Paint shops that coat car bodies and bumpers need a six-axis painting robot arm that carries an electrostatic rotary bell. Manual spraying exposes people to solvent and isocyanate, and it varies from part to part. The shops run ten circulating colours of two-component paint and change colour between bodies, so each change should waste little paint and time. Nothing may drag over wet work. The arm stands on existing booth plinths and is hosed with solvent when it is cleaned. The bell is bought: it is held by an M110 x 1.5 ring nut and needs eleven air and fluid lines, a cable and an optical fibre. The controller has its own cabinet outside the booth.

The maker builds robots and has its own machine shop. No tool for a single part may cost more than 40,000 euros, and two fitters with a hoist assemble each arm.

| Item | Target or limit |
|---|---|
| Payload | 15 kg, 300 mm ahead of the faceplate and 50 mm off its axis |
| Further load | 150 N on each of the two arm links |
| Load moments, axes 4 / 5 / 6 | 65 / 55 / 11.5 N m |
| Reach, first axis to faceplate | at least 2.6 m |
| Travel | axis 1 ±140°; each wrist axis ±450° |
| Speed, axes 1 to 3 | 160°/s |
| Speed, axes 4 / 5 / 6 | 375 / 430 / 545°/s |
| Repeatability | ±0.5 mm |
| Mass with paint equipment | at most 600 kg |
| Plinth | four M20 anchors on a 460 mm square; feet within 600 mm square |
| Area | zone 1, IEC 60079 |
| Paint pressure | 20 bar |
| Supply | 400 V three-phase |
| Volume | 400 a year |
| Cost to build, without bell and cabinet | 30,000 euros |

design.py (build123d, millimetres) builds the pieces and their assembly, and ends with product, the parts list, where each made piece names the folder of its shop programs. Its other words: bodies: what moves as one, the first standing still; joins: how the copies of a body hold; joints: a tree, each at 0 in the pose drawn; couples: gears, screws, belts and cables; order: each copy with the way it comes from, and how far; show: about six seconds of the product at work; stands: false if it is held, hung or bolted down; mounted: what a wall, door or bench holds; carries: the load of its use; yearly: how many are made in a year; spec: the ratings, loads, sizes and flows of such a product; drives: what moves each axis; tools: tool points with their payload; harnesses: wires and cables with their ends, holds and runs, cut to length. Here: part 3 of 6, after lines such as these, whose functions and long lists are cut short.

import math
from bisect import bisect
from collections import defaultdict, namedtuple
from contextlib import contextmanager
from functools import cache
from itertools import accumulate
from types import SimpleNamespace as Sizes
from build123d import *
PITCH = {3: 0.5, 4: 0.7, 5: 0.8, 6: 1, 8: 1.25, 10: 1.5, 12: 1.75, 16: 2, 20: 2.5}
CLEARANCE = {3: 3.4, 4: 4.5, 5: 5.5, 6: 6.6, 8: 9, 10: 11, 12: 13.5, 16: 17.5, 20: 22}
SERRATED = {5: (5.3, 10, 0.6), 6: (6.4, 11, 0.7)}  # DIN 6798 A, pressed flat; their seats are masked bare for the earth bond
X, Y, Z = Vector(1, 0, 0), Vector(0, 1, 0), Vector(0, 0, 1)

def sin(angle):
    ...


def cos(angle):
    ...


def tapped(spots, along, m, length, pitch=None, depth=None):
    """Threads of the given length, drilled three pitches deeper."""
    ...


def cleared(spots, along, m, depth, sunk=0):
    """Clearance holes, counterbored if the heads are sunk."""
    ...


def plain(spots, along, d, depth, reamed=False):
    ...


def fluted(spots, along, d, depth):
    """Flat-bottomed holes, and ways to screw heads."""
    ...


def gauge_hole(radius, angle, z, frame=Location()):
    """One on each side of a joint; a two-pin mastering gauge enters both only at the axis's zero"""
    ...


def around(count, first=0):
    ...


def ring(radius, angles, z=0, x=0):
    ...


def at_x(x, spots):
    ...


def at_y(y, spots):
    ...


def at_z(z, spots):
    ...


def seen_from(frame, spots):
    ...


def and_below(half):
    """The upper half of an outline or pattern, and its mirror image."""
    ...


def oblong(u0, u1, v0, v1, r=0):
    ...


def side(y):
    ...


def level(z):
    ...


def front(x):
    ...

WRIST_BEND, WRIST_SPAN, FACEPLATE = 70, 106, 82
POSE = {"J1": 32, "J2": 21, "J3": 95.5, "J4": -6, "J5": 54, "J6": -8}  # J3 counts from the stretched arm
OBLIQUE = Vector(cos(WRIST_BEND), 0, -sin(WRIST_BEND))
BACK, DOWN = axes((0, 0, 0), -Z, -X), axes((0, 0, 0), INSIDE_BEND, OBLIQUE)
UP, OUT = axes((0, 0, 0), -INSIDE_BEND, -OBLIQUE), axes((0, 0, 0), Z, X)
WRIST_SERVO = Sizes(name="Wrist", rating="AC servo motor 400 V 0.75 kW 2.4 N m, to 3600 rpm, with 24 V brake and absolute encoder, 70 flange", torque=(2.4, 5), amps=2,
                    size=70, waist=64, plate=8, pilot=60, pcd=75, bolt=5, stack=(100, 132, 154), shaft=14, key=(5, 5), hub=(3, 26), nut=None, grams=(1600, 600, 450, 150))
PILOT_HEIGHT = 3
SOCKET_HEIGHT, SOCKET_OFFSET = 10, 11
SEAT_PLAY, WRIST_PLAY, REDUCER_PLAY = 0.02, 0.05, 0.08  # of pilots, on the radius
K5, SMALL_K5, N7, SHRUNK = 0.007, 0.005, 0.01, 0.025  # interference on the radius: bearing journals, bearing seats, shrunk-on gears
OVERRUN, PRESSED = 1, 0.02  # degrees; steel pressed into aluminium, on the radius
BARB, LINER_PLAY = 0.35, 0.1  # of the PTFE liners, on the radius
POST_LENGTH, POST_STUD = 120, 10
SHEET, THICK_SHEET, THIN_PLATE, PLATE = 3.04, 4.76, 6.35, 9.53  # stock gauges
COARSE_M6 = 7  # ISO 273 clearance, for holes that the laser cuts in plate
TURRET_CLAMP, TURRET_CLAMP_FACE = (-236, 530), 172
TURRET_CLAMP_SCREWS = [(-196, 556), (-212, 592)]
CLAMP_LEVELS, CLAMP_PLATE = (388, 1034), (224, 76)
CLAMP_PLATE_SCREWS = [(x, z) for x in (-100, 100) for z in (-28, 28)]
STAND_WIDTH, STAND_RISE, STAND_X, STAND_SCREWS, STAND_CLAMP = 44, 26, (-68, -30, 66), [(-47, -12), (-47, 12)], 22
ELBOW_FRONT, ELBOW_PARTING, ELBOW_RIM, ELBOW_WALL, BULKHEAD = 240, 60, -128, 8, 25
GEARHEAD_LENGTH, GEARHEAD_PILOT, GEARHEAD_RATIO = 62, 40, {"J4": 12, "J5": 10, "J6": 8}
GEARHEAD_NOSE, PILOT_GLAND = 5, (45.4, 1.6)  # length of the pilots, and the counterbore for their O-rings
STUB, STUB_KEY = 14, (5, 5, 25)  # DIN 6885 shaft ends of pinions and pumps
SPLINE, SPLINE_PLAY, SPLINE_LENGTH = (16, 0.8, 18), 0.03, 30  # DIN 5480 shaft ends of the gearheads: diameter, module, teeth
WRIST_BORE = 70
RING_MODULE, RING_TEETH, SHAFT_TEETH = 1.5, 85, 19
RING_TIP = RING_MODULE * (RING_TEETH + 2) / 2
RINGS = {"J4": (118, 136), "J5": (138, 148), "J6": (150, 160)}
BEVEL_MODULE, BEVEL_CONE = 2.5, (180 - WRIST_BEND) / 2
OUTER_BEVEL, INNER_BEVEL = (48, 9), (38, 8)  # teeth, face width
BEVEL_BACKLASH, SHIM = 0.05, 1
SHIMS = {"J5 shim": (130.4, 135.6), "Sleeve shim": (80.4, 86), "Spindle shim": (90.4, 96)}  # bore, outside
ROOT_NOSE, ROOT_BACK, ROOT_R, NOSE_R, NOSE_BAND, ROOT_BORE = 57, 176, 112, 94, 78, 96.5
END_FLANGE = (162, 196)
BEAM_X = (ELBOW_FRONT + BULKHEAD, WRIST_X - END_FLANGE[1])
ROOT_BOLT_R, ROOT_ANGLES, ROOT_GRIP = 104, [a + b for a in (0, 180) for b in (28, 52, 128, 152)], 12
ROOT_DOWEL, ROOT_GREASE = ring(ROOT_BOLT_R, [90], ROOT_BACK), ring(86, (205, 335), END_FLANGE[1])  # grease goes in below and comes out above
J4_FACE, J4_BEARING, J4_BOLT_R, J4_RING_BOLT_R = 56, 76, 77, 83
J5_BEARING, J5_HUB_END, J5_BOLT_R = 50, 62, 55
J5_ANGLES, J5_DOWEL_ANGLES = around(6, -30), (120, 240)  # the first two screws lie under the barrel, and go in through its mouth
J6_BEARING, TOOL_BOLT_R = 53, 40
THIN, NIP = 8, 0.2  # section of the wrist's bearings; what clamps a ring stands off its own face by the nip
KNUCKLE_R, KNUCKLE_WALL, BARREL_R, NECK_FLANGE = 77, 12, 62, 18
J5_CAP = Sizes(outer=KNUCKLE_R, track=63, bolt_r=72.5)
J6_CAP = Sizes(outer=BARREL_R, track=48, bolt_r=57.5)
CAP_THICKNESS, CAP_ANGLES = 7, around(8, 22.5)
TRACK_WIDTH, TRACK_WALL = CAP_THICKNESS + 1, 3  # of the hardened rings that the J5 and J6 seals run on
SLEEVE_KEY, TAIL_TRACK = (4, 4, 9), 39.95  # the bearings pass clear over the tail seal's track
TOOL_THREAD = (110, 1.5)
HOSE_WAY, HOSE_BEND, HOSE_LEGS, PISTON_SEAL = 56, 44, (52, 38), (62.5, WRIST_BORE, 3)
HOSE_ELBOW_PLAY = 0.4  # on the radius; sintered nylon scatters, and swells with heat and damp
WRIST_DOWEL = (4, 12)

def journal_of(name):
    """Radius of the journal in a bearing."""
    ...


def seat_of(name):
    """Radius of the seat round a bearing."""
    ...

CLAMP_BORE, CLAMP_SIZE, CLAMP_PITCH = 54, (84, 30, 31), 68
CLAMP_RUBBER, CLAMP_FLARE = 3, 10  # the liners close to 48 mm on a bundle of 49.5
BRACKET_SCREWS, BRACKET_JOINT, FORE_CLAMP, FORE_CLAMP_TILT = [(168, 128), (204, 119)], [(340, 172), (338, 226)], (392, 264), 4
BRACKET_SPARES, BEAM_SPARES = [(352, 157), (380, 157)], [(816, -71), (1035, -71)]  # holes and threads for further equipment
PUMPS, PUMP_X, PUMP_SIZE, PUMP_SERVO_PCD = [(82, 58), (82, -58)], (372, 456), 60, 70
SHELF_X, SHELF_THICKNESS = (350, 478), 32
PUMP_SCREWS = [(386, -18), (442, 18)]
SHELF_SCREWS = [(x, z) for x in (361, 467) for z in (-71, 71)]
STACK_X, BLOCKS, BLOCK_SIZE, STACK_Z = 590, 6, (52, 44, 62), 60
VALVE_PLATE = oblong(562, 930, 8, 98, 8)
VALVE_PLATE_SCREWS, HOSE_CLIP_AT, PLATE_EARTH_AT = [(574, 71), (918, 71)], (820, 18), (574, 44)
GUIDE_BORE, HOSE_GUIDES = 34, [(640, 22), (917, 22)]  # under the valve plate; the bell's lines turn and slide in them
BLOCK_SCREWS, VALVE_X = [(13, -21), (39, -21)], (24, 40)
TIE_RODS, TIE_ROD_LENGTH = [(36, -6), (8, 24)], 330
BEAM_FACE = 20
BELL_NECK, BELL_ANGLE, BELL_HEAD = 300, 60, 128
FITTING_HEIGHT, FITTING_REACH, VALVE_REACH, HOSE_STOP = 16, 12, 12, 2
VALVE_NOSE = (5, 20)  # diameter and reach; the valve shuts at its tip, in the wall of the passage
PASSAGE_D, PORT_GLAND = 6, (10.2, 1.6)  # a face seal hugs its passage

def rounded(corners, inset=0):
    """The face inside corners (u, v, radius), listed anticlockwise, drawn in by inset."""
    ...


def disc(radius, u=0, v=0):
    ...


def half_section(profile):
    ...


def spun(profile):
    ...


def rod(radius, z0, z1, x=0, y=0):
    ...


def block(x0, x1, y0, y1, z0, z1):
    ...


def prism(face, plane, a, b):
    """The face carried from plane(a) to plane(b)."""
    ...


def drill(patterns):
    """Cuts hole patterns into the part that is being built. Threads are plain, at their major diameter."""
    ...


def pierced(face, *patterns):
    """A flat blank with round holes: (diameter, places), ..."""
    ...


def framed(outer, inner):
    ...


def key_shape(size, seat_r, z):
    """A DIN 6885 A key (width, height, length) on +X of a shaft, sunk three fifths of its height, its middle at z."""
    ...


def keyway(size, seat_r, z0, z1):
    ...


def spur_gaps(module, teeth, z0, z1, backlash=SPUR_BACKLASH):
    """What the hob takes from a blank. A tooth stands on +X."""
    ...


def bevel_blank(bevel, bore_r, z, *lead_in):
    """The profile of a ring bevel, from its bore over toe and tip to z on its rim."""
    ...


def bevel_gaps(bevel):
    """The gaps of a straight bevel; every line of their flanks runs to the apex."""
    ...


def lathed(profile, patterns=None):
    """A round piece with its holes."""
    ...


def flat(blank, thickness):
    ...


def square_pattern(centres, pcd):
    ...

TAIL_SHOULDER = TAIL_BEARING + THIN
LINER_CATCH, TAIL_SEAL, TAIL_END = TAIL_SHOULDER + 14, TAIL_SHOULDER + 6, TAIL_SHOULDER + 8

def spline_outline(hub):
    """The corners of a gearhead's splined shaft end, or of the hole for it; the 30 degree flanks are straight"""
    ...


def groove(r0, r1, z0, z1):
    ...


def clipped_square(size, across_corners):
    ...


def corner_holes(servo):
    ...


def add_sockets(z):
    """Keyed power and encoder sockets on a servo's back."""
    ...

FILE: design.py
def make_shaft_nut(servo):
    m, d, height = servo.nut
    with BuildPart() as nut:
        revolve(half_section([(m / 2, 0), (d / 2, 0, 1), (d / 2, height), (m / 2, height)]), Axis.Z)
        with PolarLocations(d / 2, 4):
            Box(4, 4, 3 * height, mode=Mode.SUBTRACT)
    return nut.part


def gearhead_pilot():
    r = GEARHEAD_PILOT / 2 - SEAT_PLAY
    return spun([(0, -GEARHEAD_NOSE), (r, -GEARHEAD_NOSE, 0.8), (r, 0), (0, 0)])


def make_gearhead_case():
    with BuildPart() as case:
        extrude(pierced(clipped_square(WRIST_SERVO.size, WRIST_SERVO.pcd + 11), corner_holes(WRIST_SERVO)), GEARHEAD_LENGTH, dir=Z)
        add(gearhead_pilot())
        add([rod(8.55, -GEARHEAD_NOSE, 12), rod(22.5, 12, 30), rod(13.05, 30, GEARHEAD_LENGTH), rod(15.5, 38, 46), rod(WRIST_SERVO.pilot / 2, GEARHEAD_LENGTH - PILOT_HEIGHT - 0.5, GEARHEAD_LENGTH)], mode=Mode.SUBTRACT)
    return case.part


def make_gearhead_output():
    with BuildPart() as output:
        revolve(half_section([(0, -6), (8.5, -6), (8.5, 12.1), (22, 12.1), (22, 29.9), (0, 29.9)]), Axis.Z)
        with BuildSketch(level(-6)):
            Polygon(*spline_outline(hub=False), align=None)
        extrude(amount=-SPLINE_LENGTH)
    return output.part


def make_gearhead_input():
    bore, end = WRIST_SERVO.shaft / 2, GEARHEAD_LENGTH - 5
    with BuildPart() as sun:
        revolve(half_section([(0, 30.5), (13, 30.5), (13, 38.1), (15, 38.1), (15, 45.9), (13, 45.9), (13, end), (bore, end, 0.5), (bore, 35), (0, 35)]), Axis.Z)
        add(keyway(WRIST_SERVO.key, bore, 35, end), mode=Mode.SUBTRACT)
    return sun.part


# ---------------------------------------------------------------- wrist

J4_JOURNAL, J4_SEAT = journal_of("J4 bearing"), seat_of("J4 bearing")
J5_JOURNAL, J5_SEAT = journal_of("J5 bearing"), seat_of("J5 bearing")
J6_JOURNAL, J6_SEAT = journal_of("J6 bearing"), seat_of("J6 bearing")
SLEEVE_JOURNAL, SLEEVE_SEAT = journal_of("J5 sleeve bearing"), seat_of("J5 sleeve bearing")
INNER_JOURNAL, INNER_SEAT = journal_of("Inner wrist bearing"), seat_of("Inner wrist bearing")
KNUCKLE_PILOT = (68, 4.5)  # radius, depth

ROOT_PROFILE = [(86, ROOT_NOSE, 0.5), (NOSE_R, ROOT_NOSE, 1), (NOSE_R, NOSE_BAND), (ROOT_R, ROOT_BACK - 8), (ROOT_R, ROOT_BACK, 0.5), (ROOT_BORE, ROOT_BACK, 1), (ROOT_BORE, 122), (91.8, 114), (91.8, 97), (89, 92), (89, J4_BEARING + THIN),
                (J4_SEAT, J4_BEARING + THIN, 0.3), (J4_SEAT, J4_BEARING), (75.5, J4_BEARING), (75.5, 70), (83.5, 70), (83.5, ROOT_NOSE + 6), (86, ROOT_NOSE + 6)]
NOSE_SEAM = (NOSE_R - 0.6, NOSE_R, ROOT_NOSE + 7, ROOT_NOSE + 7.8)
FLUTE_START = 94
ROOT_FLUTES = fluted(ring(ROOT_BOLT_R + 2.5, ROOT_ANGLES, FLUTE_START), Z, 16, ROOT_BACK - ROOT_GRIP - FLUTE_START)
ROOT_HOLES = {
    "flange": cleared(ring(ROOT_BOLT_R, ROOT_ANGLES, ROOT_BACK - ROOT_GRIP), Z, 5, ROOT_GRIP + 1),
    "ring": tapped(ring(J4_RING_BOLT_R, around(8), J4_BEARING + THIN), -Z, 4, 8.5),
    "dowel": plain(ROOT_DOWEL, -Z, 6, 9, reamed=True),
    "gauge": gauge_hole(NOSE_R, 180, NOSE_BAND - 6),
}


def make_wrist_root():
    """Flutes in its cone lead to the screws."""
    with BuildPart() as root:
        revolve(half_section(ROOT_PROFILE), Axis.Z)
        cut_grooves([NOSE_SEAM])
        drill(ROOT_HOLES | {"flutes": ROOT_FLUTES})
    return root.part


CLAMP_RING = [(75.5, 0, 0.3), (77.8, 0), (78.2, NIP), (88.5, NIP, 0.5), (88.5, 5, 0.5), (75.5, 5, 0.3)]
CLAMP_RING_HOLES = {"screws": cleared(ring(J4_RING_BOLT_R, around(8), 5), -Z, 4, 6)}


def make_j4_clamp_ring():
    return lathed(CLAMP_RING, CLAMP_RING_HOLES)


NUT_THREAD, NUT_LENGTH = (138, 1.5), 14
LOCK_NUT = [(NUT_THREAD[0] / 2, 0, 1), (73.2, 0), (73.2, 6), (78, 6, 0.5), (78, NUT_LENGTH, 0.5), (NUT_THREAD[0] / 2, NUT_LENGTH, 1)]
LOCK_NUT_HOLES = {"spanner": plain(ring(74, around(4), NUT_LENGTH), -Z, 4, 5)}


def make_j4_lock_nut():
    return lathed(LOCK_NUT, LOCK_NUT_HOLES)


J4_THREAD_END = J4_BEARING + THIN + NUT_LENGTH
J4_HUB = [(SLEEVE_SEAT, J4_FACE - 4, 0.5), (KNUCKLE_PILOT[0] - WRIST_PLAY, J4_FACE - 4, 0.5), (KNUCKLE_PILOT[0] - WRIST_PLAY, J4_FACE), (82, J4_FACE, 0.3), (82, J4_FACE + 8, 0.8), (73, J4_FACE + 8), (73, J4_BEARING), (J4_JOURNAL, J4_BEARING), (J4_JOURNAL, J4_BEARING + THIN - 0.5, 0.4),
          (NUT_THREAD[0] / 2, J4_BEARING + THIN - 0.5), (NUT_THREAD[0] / 2, J4_THREAD_END, 1), (RING_TIP, J4_THREAD_END), (RING_TIP, RINGS["J4"][1], 0.5), (56, RINGS["J4"][1], 0.5), (56, J4_FACE + THIN + 3),
          (60.5, J4_FACE + THIN + 3), (60.5, J4_FACE + THIN), (SLEEVE_SEAT, J4_FACE + THIN)]
J4_HUB_GROOVES = [(61, RING_TIP, J4_THREAD_END, RINGS["J4"][0]), (67.7, NUT_THREAD[0] / 2, J4_BEARING + THIN - 0.5, J4_BEARING + THIN + 3.5), (64.5, 63, J4_FACE - 1.6, J4_FACE)]  # floor, mouth, from, to
J4_HUB_HOLES = {"body": cleared(ring(J4_BOLT_R, around(6, 30), J4_FACE), Z, 4, 9), "dowel": plain(ring(J4_BOLT_R, [120], J4_FACE), Z, WRIST_DOWEL[0], 9, reamed=True)}


def cut_grooves(grooves):
    add([groove(floor, mouth + math.copysign(0.5, mouth - floor), z0, z1) for floor, mouth, z0, z1 in grooves], mode=Mode.SUBTRACT)


def grooved(profile, waist):
    with BuildPart() as piece:
        revolve(half_section(profile), Axis.Z)
        cut_grooves([waist])
    return piece.part


def make_j4_hub():
    """Outer sleeve: its ring gear turns the first wrist body."""
    with BuildPart() as hub:
        revolve(half_section(J4_HUB), Axis.Z)
        cut_grooves(J4_HUB_GROOVES)
        drill(J4_HUB_HOLES)
        add(spur_gaps(RING_MODULE, RING_TEETH, RINGS["J4"][0] - 1, RINGS["J4"][1] + 1), mode=Mode.SUBTRACT)
    return hub.part


SLEEVE_BEARINGS = (48, RINGS["J5"][1] - THIN)
RING_SEATS = {"J5": 53.5, "J6": INNER_JOURNAL}
REAR_SEAT = INNER_SEAT + 0.02  # closes by 0.014 when the ring gear is shrunk on over it
J5_SLEEVE_GROOVE = (53.7, 55, J4_FACE + THIN, J4_FACE + THIN + 1.6)
J5_SLEEVE = [*bevel_blank(OUTER_BEVEL, 50, 49), (58, 49), (58, J4_FACE), (SLEEVE_JOURNAL, J4_FACE), (SLEEVE_JOURNAL, J4_FACE + THIN + 4), (54.8, J4_FACE + THIN + 6), (54.8, RINGS["J5"][0]), (RING_SEATS["J5"], RINGS["J5"][0]), (RING_SEATS["J5"], RINGS["J5"][1], 0.3),
             (REAR_SEAT, RINGS["J5"][1], 0.4), (REAR_SEAT, SLEEVE_BEARINGS[1]), (45.5, SLEEVE_BEARINGS[1]), (45.5, SLEEVE_BEARINGS[0] + THIN), (INNER_SEAT, SLEEVE_BEARINGS[0] + THIN), (INNER_SEAT, 45, 1.5), (50, 45)]
SEALED_BEVEL = bevel_blank(INNER_BEVEL, WRIST_BORE / 2, 39.5, 1)  # a piston seal runs in its ground bore
J6_SLEEVE = [*SEALED_BEVEL, (43, 39.5), (43, SLEEVE_BEARINGS[0] - SHIM), (INNER_JOURNAL, SLEEVE_BEARINGS[0] - SHIM), (INNER_JOURNAL, TAIL_SHOULDER),
             (TAIL_TRACK, TAIL_SHOULDER + 0.3), (TAIL_TRACK, TAIL_END, 0.8), (WRIST_BORE / 2, TAIL_END, 0.8)]
J6_SLEEVE_RELIEF = (39.6, INNER_JOURNAL, SLEEVE_BEARINGS[0] + THIN + 2, SLEEVE_BEARINGS[1] - 2)


def sleeve(joint, profile, bevel, grooves=()):
    with BuildPart() as piece:
        revolve(half_section(profile), Axis.Z)
        if grooves:
            cut_grooves(grooves)
        add(key_shape(SLEEVE_KEY, RING_SEATS[joint], sum(RINGS[joint]) / 2), mode=Mode.SUBTRACT)
        add(bevel_gaps(bevel), mode=Mode.SUBTRACT)
    return piece.part


def make_j5_sleeve():
    return sleeve("J5", J5_SLEEVE, OUTER_BEVEL, [J5_SLEEVE_GROOVE])


def make_j6_sleeve():
    return sleeve("J6", J6_SLEEVE, INNER_BEVEL, [J6_SLEEVE_RELIEF])


def ring_gear_profile(joint):
    (a, b), bore = RINGS[joint], RING_SEATS[joint] - SHRUNK
    if joint == "J5":
        return [(bore, a, 0.3), (RING_TIP, a, 0.5), (RING_TIP, b, 0.5), (bore, b, 0.3)]
    return [(bore, a - 2, 0.5), (43, a - 2), (43, a), (RING_TIP, a, 0.5), (RING_TIP, b, 0.5), (43, b), (43, b + 2), (bore, b + 2, 0.5)]


def make_ring_gear(joint):
    a, b = RINGS[joint]
    with BuildPart() as gear:
        revolve(half_section(ring_gear_profile(joint)), Axis.Z)
        add(keyway(SLEEVE_KEY, RING_SEATS[joint], a - 3, b + 3), mode=Mode.SUBTRACT)
        add(spur_gaps(RING_MODULE, RING_TEETH, a - 1, b + 1), mode=Mode.SUBTRACT)
    return gear.part


IDLER_BEARING = (WRIST_SPAN - THIN) / 2
J5_HUB = [*bevel_blank(OUTER_BEVEL, 50, 48.4), (63, 48.4), (63, J5_BEARING), (J5_JOURNAL, J5_BEARING), (J5_JOURNAL, J5_HUB_END, 0.5), (INNER_SEAT, J5_HUB_END, 0.5), (INNER_SEAT, IDLER_BEARING), (45.5, IDLER_BEARING), (45.5, 44), (50, 44)]
J5_HUB_GROOVES = [(49.5, 48, IDLER_BEARING + THIN, IDLER_BEARING + THIN + 1.6)]
J5_HUB_HOLES = {"body": tapped(ring(J5_BOLT_R, J5_ANGLES, J5_HUB_END), -Z, 5, 10.5),
                "dowels": plain(ring(J5_BOLT_R, [180 - a for a in J5_DOWEL_ANGLES], J5_HUB_END), -Z, WRIST_DOWEL[0], 7, reamed=True)}
IDLER_FIT, IDLER_GRIP, IDLER_END = 37.5, 0.045, 70  # the shrink fit centres the two bevels and holds them together
DOG_WIDTH, DOG_HEIGHT, DOG_PLAY = 12, 3.5, 0.02  # four dogs carry the torque: 190 MPa on their flanks at J6's peak
SLOT_HALF, SLOT_END = DOG_WIDTH / 2 + DOG_PLAY, IDLER_FIT + 0.2
SLOT_ANGLE = POSE["J5"] + POSE["J6"]  # from a tooth; any angle serves, as J6 is mastered after fitting
DOG_SLOTS = [(u * cos(a) - v * sin(a), u * sin(a) + v * cos(a)) for a in around(4, SLOT_ANGLE) for u, v in ((SLOT_END, -SLOT_HALF), (SLOT_END, SLOT_HALF), (SLOT_HALF, SLOT_HALF))]
IDLER_IN = [*SEALED_BEVEL, (43, 39.5), (43, IDLER_BEARING), (INNER_JOURNAL, IDLER_BEARING), (INNER_JOURNAL, IDLER_BEARING + THIN - 0.2, 0.4), (IDLER_FIT + IDLER_GRIP, IDLER_BEARING + THIN - 0.2),
            (IDLER_FIT + IDLER_GRIP, IDLER_END + DOG_HEIGHT, 0.4), (WRIST_BORE / 2 + 0.8, IDLER_END + DOG_HEIGHT), (WRIST_BORE / 2 + 0.8, IDLER_END - 0.5), (WRIST_BORE / 2, IDLER_END - 1.3)]
IDLER_OUT = [*bevel_blank(INNER_BEVEL, WRIST_BORE / 2 + 0.5, 39.5, 1), (43, 39.5), (43, IDLER_BEARING), (IDLER_FIT, IDLER_BEARING, 0.4), (IDLER_FIT, 35.5), (WRIST_BORE / 2 + 0.5, 35.5)]
SPINDLE_END, SPINDLE_DOWEL = J6_BEARING + THIN + 3, 202.5
J6_SPINDLE = [*SEALED_BEVEL, (48, 40.5), (48, J6_BEARING - SHIM), (J6_JOURNAL, J6_BEARING - SHIM), (J6_JOURNAL, SPINDLE_END, 0.5), (WRIST_BORE / 2, SPINDLE_END, 0.5)]
J6_SPINDLE_HOLES = {"flange": tapped(ring(TOOL_BOLT_R, around(8), SPINDLE_END), -Z, 4, 10), "dowel": plain(ring(TOOL_BOLT_R, [SPINDLE_DOWEL], SPINDLE_END), -Z, WRIST_DOWEL[0], 7, reamed=True)}


def ring_bevel(profile, bevel, patterns=None, grooves=()):
    with BuildPart() as gear:
        revolve(half_section(profile), Axis.Z)
        if grooves:
            cut_grooves(grooves)
        drill(patterns or {})
        add(bevel_gaps(bevel), mode=Mode.SUBTRACT)
    return gear.part


def make_j5_hub():
    return ring_bevel(J5_HUB, OUTER_BEVEL, J5_HUB_HOLES, J5_HUB_GROOVES)


def make_idler_input():
    with BuildPart() as idler:
        add(ring_bevel(IDLER_IN, INNER_BEVEL))
        with PolarLocations(0, 4):
            add(block(DOG_WIDTH / 2, INNER_JOURNAL, DOG_WIDTH / 2, INNER_JOURNAL, IDLER_END, IDLER_END + DOG_HEIGHT), mode=Mode.SUBTRACT)
    return idler.part


def make_idler_output():
    with BuildPart() as idler:
        add(ring_bevel(IDLER_OUT, INNER_BEVEL))
        extrude(rounded(DOG_SLOTS), IDLER_BEARING, dir=Z, mode=Mode.SUBTRACT)
    return idler.part


def make_j6_spindle():
    return ring_bevel(J6_SPINDLE, INNER_BEVEL, J6_SPINDLE_HOLES)


def make_shim(name):
    bore, outside = SHIMS[name]
    return flat(framed(disc(outside / 2), disc(bore / 2)), SHIM)


def knuckle_bend(radius):
    """A round section swept from the J4 axis into the J5 axis."""
    pivot = Axis((-J4_FACE, 0, -J4_FACE * sin(BEVEL_CONE) / cos(BEVEL_CONE)), Y)
    return Solid.revolve(front(-J4_FACE) * (Rot(0, 0, 90) * disc(radius)), WRIST_BEND, pivot)


J5_FACE, J5_GAUGE = J5_BEARING + THIN, 90

KNUCKLE_HOLES = {
    "hub": tapped(seen_from(BACK, J4_HUB_HOLES["body"].spots), X, 4, 9.5),
    "dowel": plain(seen_from(BACK, J4_HUB_HOLES["dowel"].spots), X, WRIST_DOWEL[0], 7, reamed=True),
    "bleed": tapped([(-35, -84, 0)], Y, 8, 22)._replace(seat_d=15, seat_depth=9.5),
    "J4 gauge": gauge_hole(84, 180, J4_FACE - 7, BACK),
    "J5 gauge": gauge_hole(KNUCKLE_R + 0.5, 180 - J5_GAUGE, J5_FACE - 7, DOWN),
    "cap": tapped(seen_from(DOWN, ring(J5_CAP.bolt_r, CAP_ANGLES, J5_FACE)), -OBLIQUE, 3, 7.5),
    **{name: tapped([way * (KNUCKLE_R - 0.5)], -way, 12, 19, pitch=1.5)._replace(seat_d=18, seat_depth=5.5) for name, way in (("grease inlet", Y), ("grease outlet", -Y))},
}


def knuckle_body(stock=0):
    with BuildPart() as body:
        add(knuckle_bend(KNUCKLE_R - 0.5))
        add(DOWN * spun([(0, 40), (KNUCKLE_R - 4, 40), (KNUCKLE_R + 0.5, 45), (KNUCKLE_R + 0.5, J5_FACE + stock), (0, J5_FACE + stock)]))
        add(BACK * spun([(0, 37), (KNUCKLE_R - 5, 37), (84, 42), (84, J4_FACE + stock), (0, J4_FACE + stock)]))
        add([DOWN * rod(120, J5_FACE + stock, 120), BACK * rod(120, J4_FACE + stock, 120)], mode=Mode.SUBTRACT)
    return body.part


def make_wrist_knuckle():
    """First wrist body: an elbow from J4 to J5."""
    with BuildPart() as knuckle:
        add(knuckle_body())
        add([BACK * rod(KNUCKLE_PILOT[0], J4_FACE - KNUCKLE_PILOT[1], 70), DOWN * rod(J5_SEAT, J5_BEARING - SHIM, 70)], mode=Mode.SUBTRACT)
        add(knuckle_bend(KNUCKLE_R - KNUCKLE_WALL), mode=Mode.SUBTRACT)
        drill(KNUCKLE_HOLES)
    return knuckle.part


def track_bore(cap):
    return cap.track - TRACK_WALL + SEAT_PLAY


def track_spigot(cap):
    return track_bore(cap) + PRESSED


def track_profile(cap):
    return [(track_bore(cap), 0, 0.3), (cap.track, 0, 0.8), (cap.track, TRACK_WIDTH, 0.2), (track_bore(cap), TRACK_WIDTH, 0.5)]


def make_seal_track(cap):
    """Plunge-ground to Ra 0.4. It is pressed onto the turning body, centres that on its hub, and clamps the bearing's inner ring."""
    return lathed(track_profile(cap))


J6_FACE = J6_BEARING + THIN
NECK_SHOULDER, NECK_FLOOR = WRIST_SPAN - J5_FACE - TRACK_WIDTH, WRIST_SPAN - J5_HUB_END - NIP
GEAR_ROOM_R, GEAR_ROOM_FLOOR, INNER_SCREW_SEAT = 50.5, 25, 37
HEAD_HOLES = {
    "flutes": fluted(seen_from(UP, ring(J5_BOLT_R + 1.5, J5_ANGLES[2:], -42)), -OBLIQUE, 12, 42 + NECK_FLANGE),
    "wells": fluted(seen_from(UP, ring(J5_BOLT_R, (J5_ANGLES[0] + 1, J5_ANGLES[1] - 1))), -OBLIQUE, 12, INNER_SCREW_SEAT),
    "hub": cleared(seen_from(UP, ring(J5_BOLT_R, J5_ANGLES, NECK_FLOOR)), OBLIQUE, 5, NECK_FLOOR - NECK_FLANGE + 1),
    "dowels": plain(seen_from(UP, ring(J5_BOLT_R, J5_DOWEL_ANGLES, NECK_FLOOR)), OBLIQUE, WRIST_DOWEL[0], 7, reamed=True),
    "J5 gauge": gauge_hole(66, J5_GAUGE, NECK_SHOULDER - 8, UP),
    "J6 gauge": gauge_hole(BARREL_R, 180, J6_BEARING - 10, OUT),  # its gauge sits on the faceplate's dowel
    "cap": tapped(seen_from(OUT, ring(J6_CAP.bolt_r, CAP_ANGLES, J6_FACE)), -X, 3, 7.5),
}


def head_body(stock=0):
    with BuildPart() as body:
        with BuildSketch():
            with BuildLine():
                dome = Spline((-49, 0), (-34, 42), (16, BARREL_R), tangents=((0, 1), (1, 0)))
                Polyline(dome @ 1, (J6_FACE + stock, BARREL_R), (J6_FACE + stock, 0), dome @ 0)
            make_face()
        revolve(axis=Axis.X)
        add(UP * spun([(0, -14), (40, -14), (49, 0), (50, NECK_FLANGE - 2), (66, NECK_FLANGE - 1, 2), (66, NECK_FLOOR + stock), (0, NECK_FLOOR + stock)]))
        add(UP * rod(120, NECK_FLOOR + stock, 120), mode=Mode.SUBTRACT)
    return body.part


def head_room(past=10):
    """Room for the hose elbow, and the way by which it goes in through the neck."""
    r = WRIST_BORE / 2 + 6
    with BuildPart() as room:
        Sphere(r + 1, rotation=(90, 0, 0))
        for frame in (UP, OUT):
            add(frame * Rot(0, 0, 180) * spun([(0, 0), (r, 0), (r, GEAR_ROOM_FLOOR + 10), (GEAR_ROOM_R - 2.5, GEAR_ROOM_FLOOR + 13), (GEAR_ROOM_R - 2.5, J6_FACE + past), (0, J6_FACE + past)]))
        add(UP * prism(rounded(and_below([(43, 25, 6), (34, 37, 3), (0, 37, 4)])), level, 0, GEAR_ROOM_FLOOR + 5))
    return room.part


def make_wrist_head():
    """Second wrist body: an elbow from J5 to J6."""
    with BuildPart() as head:
        add(head_body())
        add(UP * groove(track_spigot(J5_CAP), 120, NECK_SHOULDER, 60), mode=Mode.SUBTRACT)
        add(head_room(), mode=Mode.SUBTRACT)
        add([frame * Rot(0, 0, 180) * rod(GEAR_ROOM_R, GEAR_ROOM_FLOOR, J6_FACE) for frame in (UP, OUT)], mode=Mode.SUBTRACT)
        add(OUT * Rot(0, 0, 180) * rod(J6_SEAT, J6_BEARING, J6_FACE + 1), mode=Mode.SUBTRACT)
        drill(HEAD_HOLES)
    return head.part


def cap_profile(cap):
    return [(cap.track + 2.5, 0), (cap.track + 4.8, 0), (cap.track + 5.2, NIP), (cap.outer, NIP, 0.3), (cap.outer, CAP_THICKNESS, 0.5), (cap.track + 4.5, CAP_THICKNESS, 0.3), (cap.track + 4.5, 2.5), (cap.track + 2.5, 2.5)]


def cap_holes(cap):
    return {"screws": cleared(ring(cap.bolt_r, CAP_ANGLES, CAP_THICKNESS), -Z, 3, CAP_THICKNESS + 1, sunk=3.2)}


def make_seal_cap(cap):
    return lathed(cap_profile(cap), cap_holes(cap))


TOOL_FLANGE_BACK = J6_FACE + TRACK_WIDTH
TOOL_FLANGE = [(WRIST_BORE / 2, SPINDLE_END + NIP), (track_spigot(J6_CAP), SPINDLE_END + NIP, 0.4), (track_spigot(J6_CAP), TOOL_FLANGE_BACK), (TOOL_THREAD[0] / 2, TOOL_FLANGE_BACK, 1),
               (TOOL_THREAD[0] / 2, FACEPLATE, 1), (WRIST_BORE / 2, FACEPLATE, 0.3)]
TOOL_FLANGE_HOLES = {
    "spindle": cleared(ring(TOOL_BOLT_R, around(8), FACEPLATE), -Z, 4, FACEPLATE - SPINDLE_END + 1, sunk=6),
    "spindle dowel": plain(ring(TOOL_BOLT_R, [SPINDLE_DOWEL], SPINDLE_END + NIP), Z, WRIST_DOWEL[0], 7, reamed=True),
    "dowel": plain(ring(47, [22.5], FACEPLATE), -Z, 6, 9, reamed=True),
    "adaptor": tapped(ring(48.5, around(4, 67.5), FACEPLATE), -Z, 4, 7.5),
}


def make_tool_flange():
    """Hollow faceplate; the applicator's collar screws onto its M110 x 1.5 rim."""
    return lathed(TOOL_FLANGE, TOOL_FLANGE_HOLES)


LINER_MOUTH, LINER_R, LINER_OUTSIDE, FLANGE_BARB = HOSE_LEGS[1] + 1, HOSE_WAY / 2, 33.5, WRIST_BORE / 2 + BARB
LINER = [(LINER_R, LINER_MOUTH, 1.5), (LINER_OUTSIDE, LINER_MOUTH, 0.5), (LINER_OUTSIDE, LINER_CATCH - 6), (FLANGE_BARB, LINER_CATCH - 1.5), (FLANGE_BARB, END_FLANGE[1]), (39, END_FLANGE[1]),
         (39, END_FLANGE[1] + 5, 1), (LINER_R, END_FLANGE[1] + 5, 3)]
LINER_WAIST = (WRIST_BORE / 2, FLANGE_BARB, LINER_CATCH - 0.2, END_FLANGE[1] - 0.4)


def make_wrist_liner():
    """Insulating sleeve that keeps the hoses off the turning J6 sleeve; its barb catches behind the end flange's bore."""
    return grooved(LINER, LINER_WAIST)


# A hose elbow has its long leg along Z. Each leg: its frame, where it ends, and where its seal begins.
ELBOW_LEGS = [(Location(), HOSE_LEGS[0], 44), (DOWN.inverse() * BACK, HOSE_LEGS[1], 33)]


def make_hose_elbow():
    """Carries the hose way round a bend and shuts it off from the greased gears. Its legs sit in the bores of the two bevels, which locate it."""
    r, start = WRIST_BORE / 2 - HOSE_ELBOW_PLAY, HOSE_BEND * sin(WRIST_BEND / 2) / cos(WRIST_BEND / 2)
    with BuildPart() as elbow:
        revolve(level(start) * framed(disc(r), disc(LINER_R)), Axis((HOSE_BEND, 0, start), -Y), WRIST_BEND)
        for frame, length, seal in ELBOW_LEGS:
            add(frame * spun([(LINER_R, start), (r, start), (r, length, 0.8), (LINER_R, length, 1.5)]))
            add(frame * groove(PISTON_SEAL[0] / 2, r + 1, seal - 0.1, seal + PISTON_SEAL[2] + 0.1), mode=Mode.SUBTRACT)
    return elbow.part


def make_piston_seal():
    """At its free size; the bore squeezes it by 15%."""
    (floor, bore), width = (d / 2 for d in PISTON_SEAL[:2]), PISTON_SEAL[2]
    return lathed([(floor, 0), (bore + 0.65, width / 4), (bore + 0.65, width * 3 / 4), (floor, width)])


# ---------------------------------------------------------------- hose clamps

CLAMP_SCREWS = [(-CLAMP_PITCH / 2, 0), (CLAMP_PITCH / 2, 0)]
CLAMP_AXIS = CLAMP_SIZE[2]  # the halves meet, so that they grip the hoses and cannot crush them
CLAMP_HOLES = {"screws": cleared(at_z(0, CLAMP_SCREWS), Z, 6, CLAMP_SIZE[2] + 1)}


def make_clamp_half():
    with BuildPart() as half:
        with BuildSketch(Plane.XZ):
            add(rounded([(CLAMP_SIZE[0] / 2, 0, 3), (CLAMP_SIZE[0] / 2, CLAMP_AXIS), (-CLAMP_SIZE[0] / 2, CLAMP_AXIS), (-CLAMP_SIZE[0] / 2, 0, 3)]))
            with Locations((0, CLAMP_AXIS)):
                Circle(CLAMP_BORE / 2, mode=Mode.SUBTRACT)
        extrude(amount=CLAMP_SIZE[1] / 2, both=True)
        drill(CLAMP_HOLES)
    return half.part


def liner_section():
    """Half the section of a clamp liner, whose axis is Y: a flange and a bell mouth at each end."""
    seat, cheek, t = CLAMP_BORE / 2, CLAMP_SIZE[1] / 2, CLAMP_RUBBER
    with BuildSketch() as section:
        with BuildLine():
            Polyline((seat, 0), (seat, cheek), (seat + t, cheek), (seat + t, cheek + t), (seat, cheek + t))
            land = Line((seat - t, 0), (seat - t, cheek + t - CLAMP_FLARE))
            TangentArc(land @ 1, (seat, cheek + t), tangent=land % 1)
            mirror(about=Plane.XZ)
        make_face()
    return section.face()


def make_clamp_liner():
    """Grips the hoses, and keeps them off the clamp's edges as they bend"""
    with BuildPart() as liner:
        revolve(liner_section(), Axis.Y, 180)
    return liner.part


def clamp_spots(centre, tilt):
    return [(centre[0] + x * cos(tilt), centre[1] + x * sin(tilt)) for x, _ in CLAMP_SCREWS]


def tapped_plate(blank, thickness, patterns):
    with BuildPart() as plate:
        extrude(blank, thickness, dir=Z)
        drill(patterns)
    return plate.part


def through_threads(spots, m):
    return {f"M{m}": tapped(at_z(PLATE, spots), -Z, m, PLATE + 2 * PITCH[m])}


CLAMP_PLATE_HOLES = through_threads(STAND_SCREWS, 6)


def make_clamp_plate():
    w, h = CLAMP_PLATE[0] / 2, CLAMP_PLATE[1] / 2
    return tapped_plate(pierced(rounded(oblong(-w, w, -h, h, 6)), (COARSE_M6, CLAMP_PLATE_SCREWS)), PLATE, CLAMP_PLATE_HOLES)


STAND_HOLES = {"clamp": cleared(at_z(STAND_RISE + THICK_SHEET, clamp_spots((STAND_CLAMP, 0), 0)), -Z, 6, THICK_SHEET + 1)}


def make_clamp_stand():
    """Z bracket that holds a hose clamp off the upper arm."""
    t, (a, web, b) = THICK_SHEET, STAND_X
    with BuildPart() as stand:
        section = rounded([(a, 0), (web + t, 0, 2 * t), (web + t, STAND_RISE, t), (b, STAND_RISE), (b, STAND_RISE + t), (web, STAND_RISE + t, 2 * t), (web, t, t), (a, t)])
        extrude(side(0) * section, STAND_WIDTH / 2, both=True)
        with BuildSketch():
            with Locations(STAND_SCREWS):
                Circle(CLEARANCE[6] / 2)
        extrude(amount=t, mode=Mode.SUBTRACT)
        drill(STAND_HOLES)
    return stand.part


TURRET_CLAMP_TILT = -42
TURRET_PLATE_HOLES = through_threads(clamp_spots(TURRET_CLAMP, TURRET_CLAMP_TILT), 6)


def make_turret_clamp_plate():
    outline = rounded([(-214, 484, 6), (-186, 514, 6), (-182, 562, 8), (-204, 608, 8), (-252, 588, 8), (-284, 548, 6)])
    return tapped_plate(pierced(outline, (COARSE_M6, TURRET_CLAMP_SCREWS)), PLATE, TURRET_PLATE_HOLES)


def make_hose_bracket():
    """Arm that reaches from the elbow housing to the hose clamp above the forearm."""
    outline = rounded([(154, 119, 8), (219, 103, 8), (250, 138, 40), (354, 160, 6), (352, 242, 6), (322, 242, 10), (252, 186, 60), (160, 168, 10)])
    return flat(pierced(outline, (CLEARANCE[8], BRACKET_SCREWS), (CLEARANCE[6], BRACKET_JOINT)), THIN_PLATE)


BRACKET_PLATE_HOLES = through_threads(BRACKET_JOINT + clamp_spots(FORE_CLAMP, 90 + FORE_CLAMP_TILT), 6)


def make_bracket_plate():
    outline = rounded([(328, 146, 6), (402, 146, 6), (410, 232, 20), (406, 309, 5), (373, 307, 5), (372, 246, 10), (324, 243, 6)])
    return tapped_plate(pierced(outline, (COARSE_M6, BRACKET_SPARES)), PLATE, BRACKET_PLATE_HOLES)


# ---------------------------------------------------------------- pumps, colour changer and bell

SHELF_TOP = BEAM_FACE + SHELF_THICKNESS
SHELF_OUTLINE = oblong(*SHELF_X, -88, 88, 10)
SHELF_HOLES = {
    "beam": cleared(at_y(SHELF_TOP, SHELF_SCREWS), -Y, 6, SHELF_THICKNESS + 1, sunk=7)._replace(seat_d=SERRATED[6][1] + 1),
    "pumps": tapped(at_y(SHELF_TOP, [(x, z + dz) for _, z in PUMPS for x, dz in PUMP_SCREWS]), -Y, 6, 13),
}


def make_pump_shelf():
    with BuildPart() as shelf:
        extrude(side(BEAM_FACE) * rounded(SHELF_OUTLINE), SHELF_THICKNESS, dir=Y)
        drill(SHELF_HOLES)
    return shelf.part


COUPLING_X, COUPLING_LENGTH, COUPLING_R, COUPLING_BORE, PUMP_KEY = BEAM_X[0] + 10, 33, 15, 12, (5, 5, 10)
GUARD_LENGTH, GUARD_R, PUMP_NECK_R = 62, 21, 17
GUARD = [(PUMP_NECK_R + 0.5, -6), (GEARHEAD_PILOT / 2 - 0.1, -6, 0.5), (GEARHEAD_PILOT / 2 - 0.1, 0), (GUARD_R, 0), (GUARD_R, GUARD_LENGTH, 1), (PUMP_NECK_R + 0.5, GUARD_LENGTH, 0.5)]
GUARD_HOLES = {a: plain(ring(GUARD_R, [a], 48), -Vector(cos(a), sin(a)), 3, 5) for a in around(3, 60)}


def make_pump_coupling():
    with BuildPart() as coupling:
        extrude(disc(COUPLING_R), COUPLING_LENGTH, dir=Z)
        for z0, z1 in ((0, COUPLING_BORE), (COUPLING_LENGTH - COUPLING_BORE, COUPLING_LENGTH)):
            add([rod(STUB / 2, z0, z1), keyway(PUMP_KEY, STUB / 2, z0, z1)], mode=Mode.SUBTRACT)
    return coupling.part


def make_coupling_guard():
    """Stands still round the coupling, caught between the bulkhead and the pump's neck; what a pump's seal leaks runs out of its weep holes."""
    return lathed(GUARD, GUARD_HOLES)


PUMP_SERVO_LENGTH = 160


def make_pump_servo():
    with BuildPart() as servo:
        extrude(pierced(clipped_square(PUMP_SIZE, PUMP_SERVO_PCD + 10), (CLEARANCE[5], square_pattern([(0, 0)], PUMP_SERVO_PCD))), 6, dir=Z)
        extrude(clipped_square(PUMP_SIZE, PUMP_SIZE - 1), PUMP_SERVO_LENGTH, dir=Z)
        add(gearhead_pilot())
        add([rod(STUB / 2 + 0.05, -GEARHEAD_NOSE, 12), rod(18.5, 12, 120)], mode=Mode.SUBTRACT)
        add_sockets(PUMP_SERVO_LENGTH)
    return servo.part


def keyed_shaft(reach, drum_r, drum):
    with BuildPart() as shaft:
        revolve(half_section([(0, -reach), (STUB / 2 - 0.01, -reach, 0.5), (STUB / 2 - 0.01, drum[0]), (drum_r, drum[0]), (drum_r, drum[1]), (0, drum[1])]), Axis.Z)
        add(key_shape(PUMP_KEY, STUB / 2, 6.5 - reach))
    return shaft.part


def make_pump_servo_shaft():
    return keyed_shaft(COUPLING_X + COUPLING_BORE - 0.5 - ELBOW_FRONT, 18, (12.1, 119.9))


def fitting_ports(spots, along):
    return tapped(spots, along, 10, FITTING_REACH + 1.5, pitch=1, depth=FITTING_REACH + 3.5)


def valve_port(spot, along):
    return tapped([spot], along, 14, VALVE_REACH + 1.5, pitch=1, depth=VALVE_REACH + 3.5)


def valve_seat(name, spot, along):
    """A valve's thread, and the reamed hole that its nose fills and seals as far as the passage."""
    return {name: valve_port(spot, along), f"{name} nose": plain([spot], along, VALVE_NOSE[0], VALVE_NOSE[1] + 2, reamed=True)}


PUMP_LENGTH, PUMP_NECK = PUMP_X[1] - PUMP_X[0], PUMP_X[0] - BEAM_X[0] - GUARD_LENGTH - 0.5
# A pump has Z along its shaft, X up and -Y toward its ports.
# Each draws at its nose through a regulator, which keeps the pressure across the gears small, and delivers past a pressure sensor straight to the mixer.
PUMP_HOLES = {
    "mount": cleared([(dz, -PUMP_SIZE / 2, x - PUMP_X[0]) for x, dz in PUMP_SCREWS], Y, 6, PUMP_SIZE + 1),
    "inlet": valve_port((0, 0, PUMP_LENGTH), -Z),
    "outlet": fitting_ports([(14, -PUMP_SIZE / 2, 16)], Y),
    "sensor": fitting_ports([(-16, -PUMP_SIZE / 2, 36)], Y),
}
PAINT_PUMP_HOLES = PUMP_HOLES | valve_seat("bypass", (-14, -PUMP_SIZE / 2, 66), Y)
HARDENER_PUMP_HOLES = PUMP_HOLES | valve_seat("hardener", (-14, -PUMP_SIZE / 2, 66), Y) | valve_seat("hardener wash", (13, -PUMP_SIZE / 2, 45), Y)


def make_gear_pump(patterns):
    with BuildPart() as pump:
        extrude(rounded(oblong(-PUMP_SIZE / 2, PUMP_SIZE / 2, -PUMP_SIZE / 2, PUMP_SIZE / 2, 5)), PUMP_LENGTH, dir=Z)
        revolve(half_section([(0, -PUMP_NECK - 10), (PUMP_NECK_R, -PUMP_NECK - 10, 1), (PUMP_NECK_R, -PUMP_NECK), (19.5, -PUMP_NECK), (19.5, -8), (26, -8, 1), (26, 0), (0, 0)]), Axis.Z)
        add([rod(STUB / 2 + 0.05, -PUMP_NECK - 10, 30), rod(11.5, 30, 44)], mode=Mode.SUBTRACT)
        drill(patterns)
    return pump.part


def make_pump_shaft():
    return keyed_shaft(PUMP_X[0] - COUPLING_X - COUPLING_LENGTH + COUPLING_BORE - 0.5, 11, (30.1, 43.9))


REGULATOR_SIZE, REGULATOR_LENGTH, MIXER_R, MIXER_LENGTH = 52, 44, 22, 40
REGULATOR_HOLES = {
    "cartridge": valve_port((REGULATOR_SIZE / 2, 0, REGULATOR_LENGTH / 2), -X),
    "inlet": fitting_ports([(0, -REGULATOR_SIZE / 2, REGULATOR_LENGTH / 2)], Y),
    "stud": tapped([(0, 0, REGULATOR_LENGTH)], -Z, 8, POST_STUD + 1, depth=POST_STUD + 2),  # blind: it only carries the mixer
}
MIXER_INLETS = {"hardener": -45, "paint": -135}
MIXER_HOLES = {**{name: fitting_ports(ring(MIXER_R - 2, [a], 16), -Vector(cos(a), sin(a))) for name, a in MIXER_INLETS.items()}, "outlet": fitting_ports([(0, 0, MIXER_LENGTH)], -Z)}


def make_regulator_body():
    with BuildPart() as body:
        extrude(clipped_square(REGULATOR_SIZE, REGULATOR_SIZE + 2), REGULATOR_LENGTH, dir=Z)
        add(rod(7, -VALVE_REACH, 0))
        drill(REGULATOR_HOLES)
    return body.part


def make_mixer():
    with BuildPart() as mixer:
        revolve(half_section([(0, -POST_STUD), (4, -POST_STUD), (4, 0), (15, 0), (15, 6), (MIXER_R, 6, 2), (MIXER_R, MIXER_LENGTH, 4), (0, MIXER_LENGTH)]), Axis.Z)
        add([Rot(0, 0, a) * block(MIXER_R - 2, MIXER_R, -10, 10, 0, MIXER_LENGTH) for a in MIXER_INLETS.values()], mode=Mode.SUBTRACT)
        drill(MIXER_HOLES)
    return mixer.part


def make_paint_regulator():
    return lathed([(0, -VALVE_REACH), (7, -VALVE_REACH), (7, 0), (11, 0), (11, 10), (15, 10, 1), (15, 40, 3), (0, 40)])


# A block of the colour stack has X along the common passage, Y away from its plate and Z up.
# The passage is one smooth bore. It begins at the solvent valve of the wash block, so that no colour lies upstream of the flush.
PASSAGE_Y, PASSAGE_Z = BLOCK_SIZE[1] / 2, (BLOCK_SIZE[2] - BLOCK_SIZE[1]) / 2
FRONT_VALVE, TOP_VALVE = (VALVE_X[0], BLOCK_SIZE[1], PASSAGE_Z), (VALVE_X[1], PASSAGE_Y, BLOCK_SIZE[2] / 2)
PASSAGE_REAR, PASSAGE_FRONT = (at_x(x, [(PASSAGE_Y, PASSAGE_Z)]) for x in (0, BLOCK_SIZE[0]))
BLOCK_HOLES = {
    **valve_seat("front valve", FRONT_VALVE, -Y),
    **valve_seat("top valve", TOP_VALVE, -Z),
    "screws": cleared(at_y(BLOCK_SIZE[1], BLOCK_SCREWS), -Y, 5, BLOCK_SIZE[1] + 1, sunk=7)._replace(seat_d=SERRATED[5][1] + 1),
    "rods, rear": cleared(at_x(0, TIE_RODS), X, 5, BLOCK_SIZE[0] / 2 + 1),
    "rods, front": cleared(at_x(BLOCK_SIZE[0], TIE_RODS), -X, 5, BLOCK_SIZE[0] / 2 + 1),
}
THROUGH_PASSAGE = {"passage": plain(PASSAGE_FRONT, -X, PASSAGE_D, BLOCK_SIZE[0] + 0.5)._replace(seat_d=PORT_GLAND[0], seat_depth=PORT_GLAND[1])}
BLOCK_KINDS = {
    "Outlet block": BLOCK_HOLES | THROUGH_PASSAGE | {"outlet": fitting_ports(PASSAGE_REAR, X)},
    "Valve block": BLOCK_HOLES | THROUGH_PASSAGE,
    "Wash block": BLOCK_HOLES | {"passage": plain(PASSAGE_REAR, X, PASSAGE_D, VALVE_X[1] + PASSAGE_D / 2)},
}


def make_valve_block(kind):
    with BuildPart() as valve_block:
        Box(*BLOCK_SIZE, align=(Align.MIN, Align.MIN, Align.CENTER))
        drill(BLOCK_KINDS[kind])
    return valve_block.part


VALVE_PLATE_HOLES = through_threads([HOSE_CLIP_AT, PLATE_EARTH_AT, *HOSE_GUIDES], 8) | through_threads([(STACK_X + k * BLOCK_SIZE[0] + x, STACK_Z + z) for k in range(BLOCKS) for x, z in BLOCK_SCREWS], 5)


def make_valve_plate():
    return tapped_plate(pierced(rounded(VALVE_PLATE), (COARSE_M6, VALVE_PLATE_SCREWS)), PLATE, VALVE_PLATE_HOLES)


VALVE_HEIGHT, SENSOR_HEIGHT = 24, 30
VALVE_PORTS = {"Colour valve": (8, 4, 4), "Wash valve": (10, 4), "Pump valve": (6, 4)}  # hoses for supply, pilot and return


def make_valve(name):
    nose_r, reach = VALVE_NOSE[0] / 2, VALVE_NOSE[1]
    with BuildPart() as valve:
        revolve(half_section([(0, -reach), (nose_r, -reach), (nose_r, -VALVE_REACH - 3), (4, -VALVE_REACH - 3), (6, -VALVE_REACH), (7, -VALVE_REACH), (7, 0), (12, 0),
                              (12, VALVE_HEIGHT, 2), (0, VALVE_HEIGHT)]), Axis.Z)
        with BuildSketch():
            RegularPolygon(12.5, 6, major_radius=False)
        extrude(amount=8)
        drill({a: fluted(ring(9 - d / 2, [a], VALVE_HEIGHT), -Z, d, 14) for d, a in zip(VALVE_PORTS[name], around(len(VALVE_PORTS[name])))})
    return valve.part


def hex_fitting(thread, reach, flats, height, bore=0, nose=0, hose_d=0):
    """A threaded fitting: the thread points down from the face under its hexagon."""
    with BuildPart() as fitting:
        with BuildSketch():
            RegularPolygon(flats / 2, 6, major_radius=False)
        extrude(amount=height)
        add(rod(thread / 2, -reach, 0))
        if nose:
            revolve(half_section([(0, height), (flats / 2 - 0.5, height), (flats / 2 - 0.5, nose, min(flats - bore, nose - height) / 5), (0, nose)]), Axis.Z)
        if bore:
            add(rod(bore / 2, -reach, max(nose, height)), mode=Mode.SUBTRACT)
        if hose_d:
            add(rod(hose_d / 2, HOSE_STOP, nose), mode=Mode.SUBTRACT)
    return fitting.part


BELL_AXES = Pos(0, 0, BELL_NECK) * Rot(0, -BELL_ANGLE, 0)
# The lines end on a manifold that stays on the robot. The bell slides over it and meets them on face seals, so it comes off by its collar alone
BELL_FOOT, BELL_COLLAR = (FACEPLATE + 16, FACEPLATE + 28), (71, 140)
ADAPTOR_R, ADAPTOR_BORE, ADAPTOR_FLANGE, ADAPTOR_END = 43, 33, FACEPLATE + 10, FACEPLATE + 82
PORT_FACE, MANIFOLD_FACE, MANIFOLD_BOLT_R = ADAPTOR_END - 2, ADAPTOR_END + 18, 38
# No hose is over 6 mm, so that all bear the wrist's twist; turbine air and shaping air take two each.
BELL_LINES = {"paint": ("PFA", 6, 3), "turbine 1": ("PU", 6, 4), "turbine 2": ("PU", 6, 4), "trigger": ("PU", 4, 2.5), "bearing": ("PU", 6, 4), "dump pilot": ("PU", 4, 2.5),
              "dump": ("PFA", 6, 4), "cup wash": ("PFA", 6, 4), "wash pilot": ("PU", 4, 2.5), "shaping 1": ("PU", 6, 4), "shaping 2": ("PU", 6, 4)}
PUSH_INS = {4: ("Small push-in fitting", 2.7, 12), 6: ("Push-in fitting", 4, 13)}  # for each hose size: its fitting, and that fitting's bore and body
BELL_PORTS, FEED_THROUGHS = [tuple(p)[:2] for p in ring(25, around(len(BELL_LINES)))], {"Cascade socket": (-8, 0), "Fibre socket": (8, 0)}
MANIFOLD_SCREWS, MANIFOLD_DOWEL = around(4, 22.5), 0
ADAPTOR = [(ADAPTOR_BORE, FACEPLATE - 3, 0.8), (WRIST_BORE / 2 - WRIST_PLAY, FACEPLATE - 3, 0.5), (WRIST_BORE / 2 - WRIST_PLAY, FACEPLATE), (53.5, FACEPLATE, 0.5), (53.5, ADAPTOR_FLANGE, 0.5),
           (ADAPTOR_R, ADAPTOR_FLANGE), (ADAPTOR_R, ADAPTOR_END, 0.5), (ADAPTOR_BORE, ADAPTOR_END, 0.5)]
ADAPTOR_HOLES = {
    "faceplate": cleared(TOOL_FLANGE_HOLES["adaptor"].spots, Z, 4, 11),
    "faceplate dowel": plain(TOOL_FLANGE_HOLES["dowel"].spots, Z, 6.1, 11),
    "manifold": tapped(ring(MANIFOLD_BOLT_R, MANIFOLD_SCREWS, ADAPTOR_END), -Z, 4, 10),
    "dowel": plain(ring(MANIFOLD_BOLT_R, [MANIFOLD_DOWEL], ADAPTOR_END), -Z, 4.1, 7),
}
MANIFOLD = [(0, PORT_FACE), (ADAPTOR_BORE - WRIST_PLAY, PORT_FACE, 0.5), (ADAPTOR_BORE - WRIST_PLAY, ADAPTOR_END), (ADAPTOR_R, ADAPTOR_END, 0.3), (ADAPTOR_R, MANIFOLD_FACE, 0.8), (0, MANIFOLD_FACE)]
MANIFOLD_HOLES = {
    "ports": fitting_ports(at_z(PORT_FACE, [*BELL_PORTS, *FEED_THROUGHS.values()]), Z),
    "passages": plain(at_z(MANIFOLD_FACE, BELL_PORTS), -Z, PASSAGE_D, 5)._replace(seat_d=PORT_GLAND[0], seat_depth=PORT_GLAND[1]),
    "contacts": plain(at_z(MANIFOLD_FACE, FEED_THROUGHS.values()), -Z, PASSAGE_D, 5),
    "screws": cleared(ring(MANIFOLD_BOLT_R, MANIFOLD_SCREWS, MANIFOLD_FACE), -Z, 4, 19, sunk=6),
    "dowel": plain(ring(MANIFOLD_BOLT_R, [MANIFOLD_DOWEL], MANIFOLD_FACE), -Z, 4, 19, reamed=True),
}
BELL_HOLES = {"dowel": plain(MANIFOLD_HOLES["dowel"].spots, Z, 4.1, 7), "ports": plain(MANIFOLD_HOLES["passages"].spots, Z, PASSAGE_D, 10)}
TURBINE = (-44, -30)  # its wheel, behind the shroud's face


def make_bell_adaptor():
    """Gives the lines a straight length in which to fan out from the wrist's bore."""
    return lathed(ADAPTOR, ADAPTOR_HOLES)


def make_bell_manifold():
    """The lines are pushed into its back while it is held clear of the adaptor."""
    return lathed(MANIFOLD, MANIFOLD_HOLES)


def make_push_in(d):
    _, bore, body = PUSH_INS[d]
    return lathed([(bore / 2, -FITTING_REACH), (5, -FITTING_REACH, 0.5), (5, 0), (body / 2, 0), (body / 2, FITTING_HEIGHT, 1), (d / 2, FITTING_HEIGHT), (d / 2, HOSE_STOP), (bore / 2, HOSE_STOP)])


def make_feed_through():
    tip = PORT_FACE - MANIFOLD_FACE
    return lathed([(0, tip), (2.8, tip), (2.8, -FITTING_REACH), (5, -FITTING_REACH, 0.5), (5, 0), (6.5, 0), (6.5, 4), (4, 4), (4, SOCKET_HEIGHT), (0, SOCKET_HEIGHT)])


def make_bell_collar():
    """Ring nut that draws the bell onto the manifold, while the dowel keeps the bell from turning."""
    r, (near, far) = TOOL_THREAD[0] / 2, BELL_COLLAR
    return lathed([(r, near), (63, near), (80, 104), (80, far, 0.5), (r - 6, far), (r - 6, BELL_FOOT[1]), (r, BELL_FOOT[1])])


def make_bell_body():
    """Ported foot, insulating neck and angled turbine shroud."""
    foot_r, bore, bend_r, r, neck = TOOL_THREAD[0] / 2 - 1.5, ADAPTOR_R + WRIST_PLAY, 90, 72, BELL_COLLAR[1] + 0.5
    lead = bend_r * sin(BELL_ANGLE / 2) / cos(BELL_ANGLE / 2)
    with BuildPart() as bell:
        revolve(half_section([(bore, BELL_FOOT[0], 1), (foot_r, BELL_FOOT[0]), (foot_r, BELL_FOOT[1]), (foot_r - 4.6, BELL_FOOT[1]), (foot_r - 4.6, neck), (80, neck), (r, 165), (r, BELL_NECK - lead),
                              (0, BELL_NECK - lead), (0, MANIFOLD_FACE), (bore, MANIFOLD_FACE)]), Axis.Z)
        revolve(level(BELL_NECK - lead) * disc(r), Axis((-bend_r, 0, BELL_NECK - lead), -Y), BELL_ANGLE)
        add(BELL_AXES * spun([(0, lead), (r, lead), (r - 2, BELL_HEAD - 40), (63, BELL_HEAD), (0, BELL_HEAD)]))
        add([BELL_AXES * Pos(0, 0, BELL_HEAD) * room for room in (rod(20.5, *TURBINE), rod(8.05, TURBINE[1], 0))], mode=Mode.SUBTRACT)
        drill(BELL_HOLES)
    return bell.part


def make_air_ring():
    with BuildPart() as air_ring:
        with BuildSketch(Plane.XZ):
            with BuildLine():
                flank = ThreePointArc((60, 0), (55, 38), (42, 72))
                Polyline(flank @ 1, (35, 72), (20, 52), (8.05, 52), (8.05, 0), flank @ 0)
            make_face()
        revolve(axis=Axis.Z)
    return air_ring.part
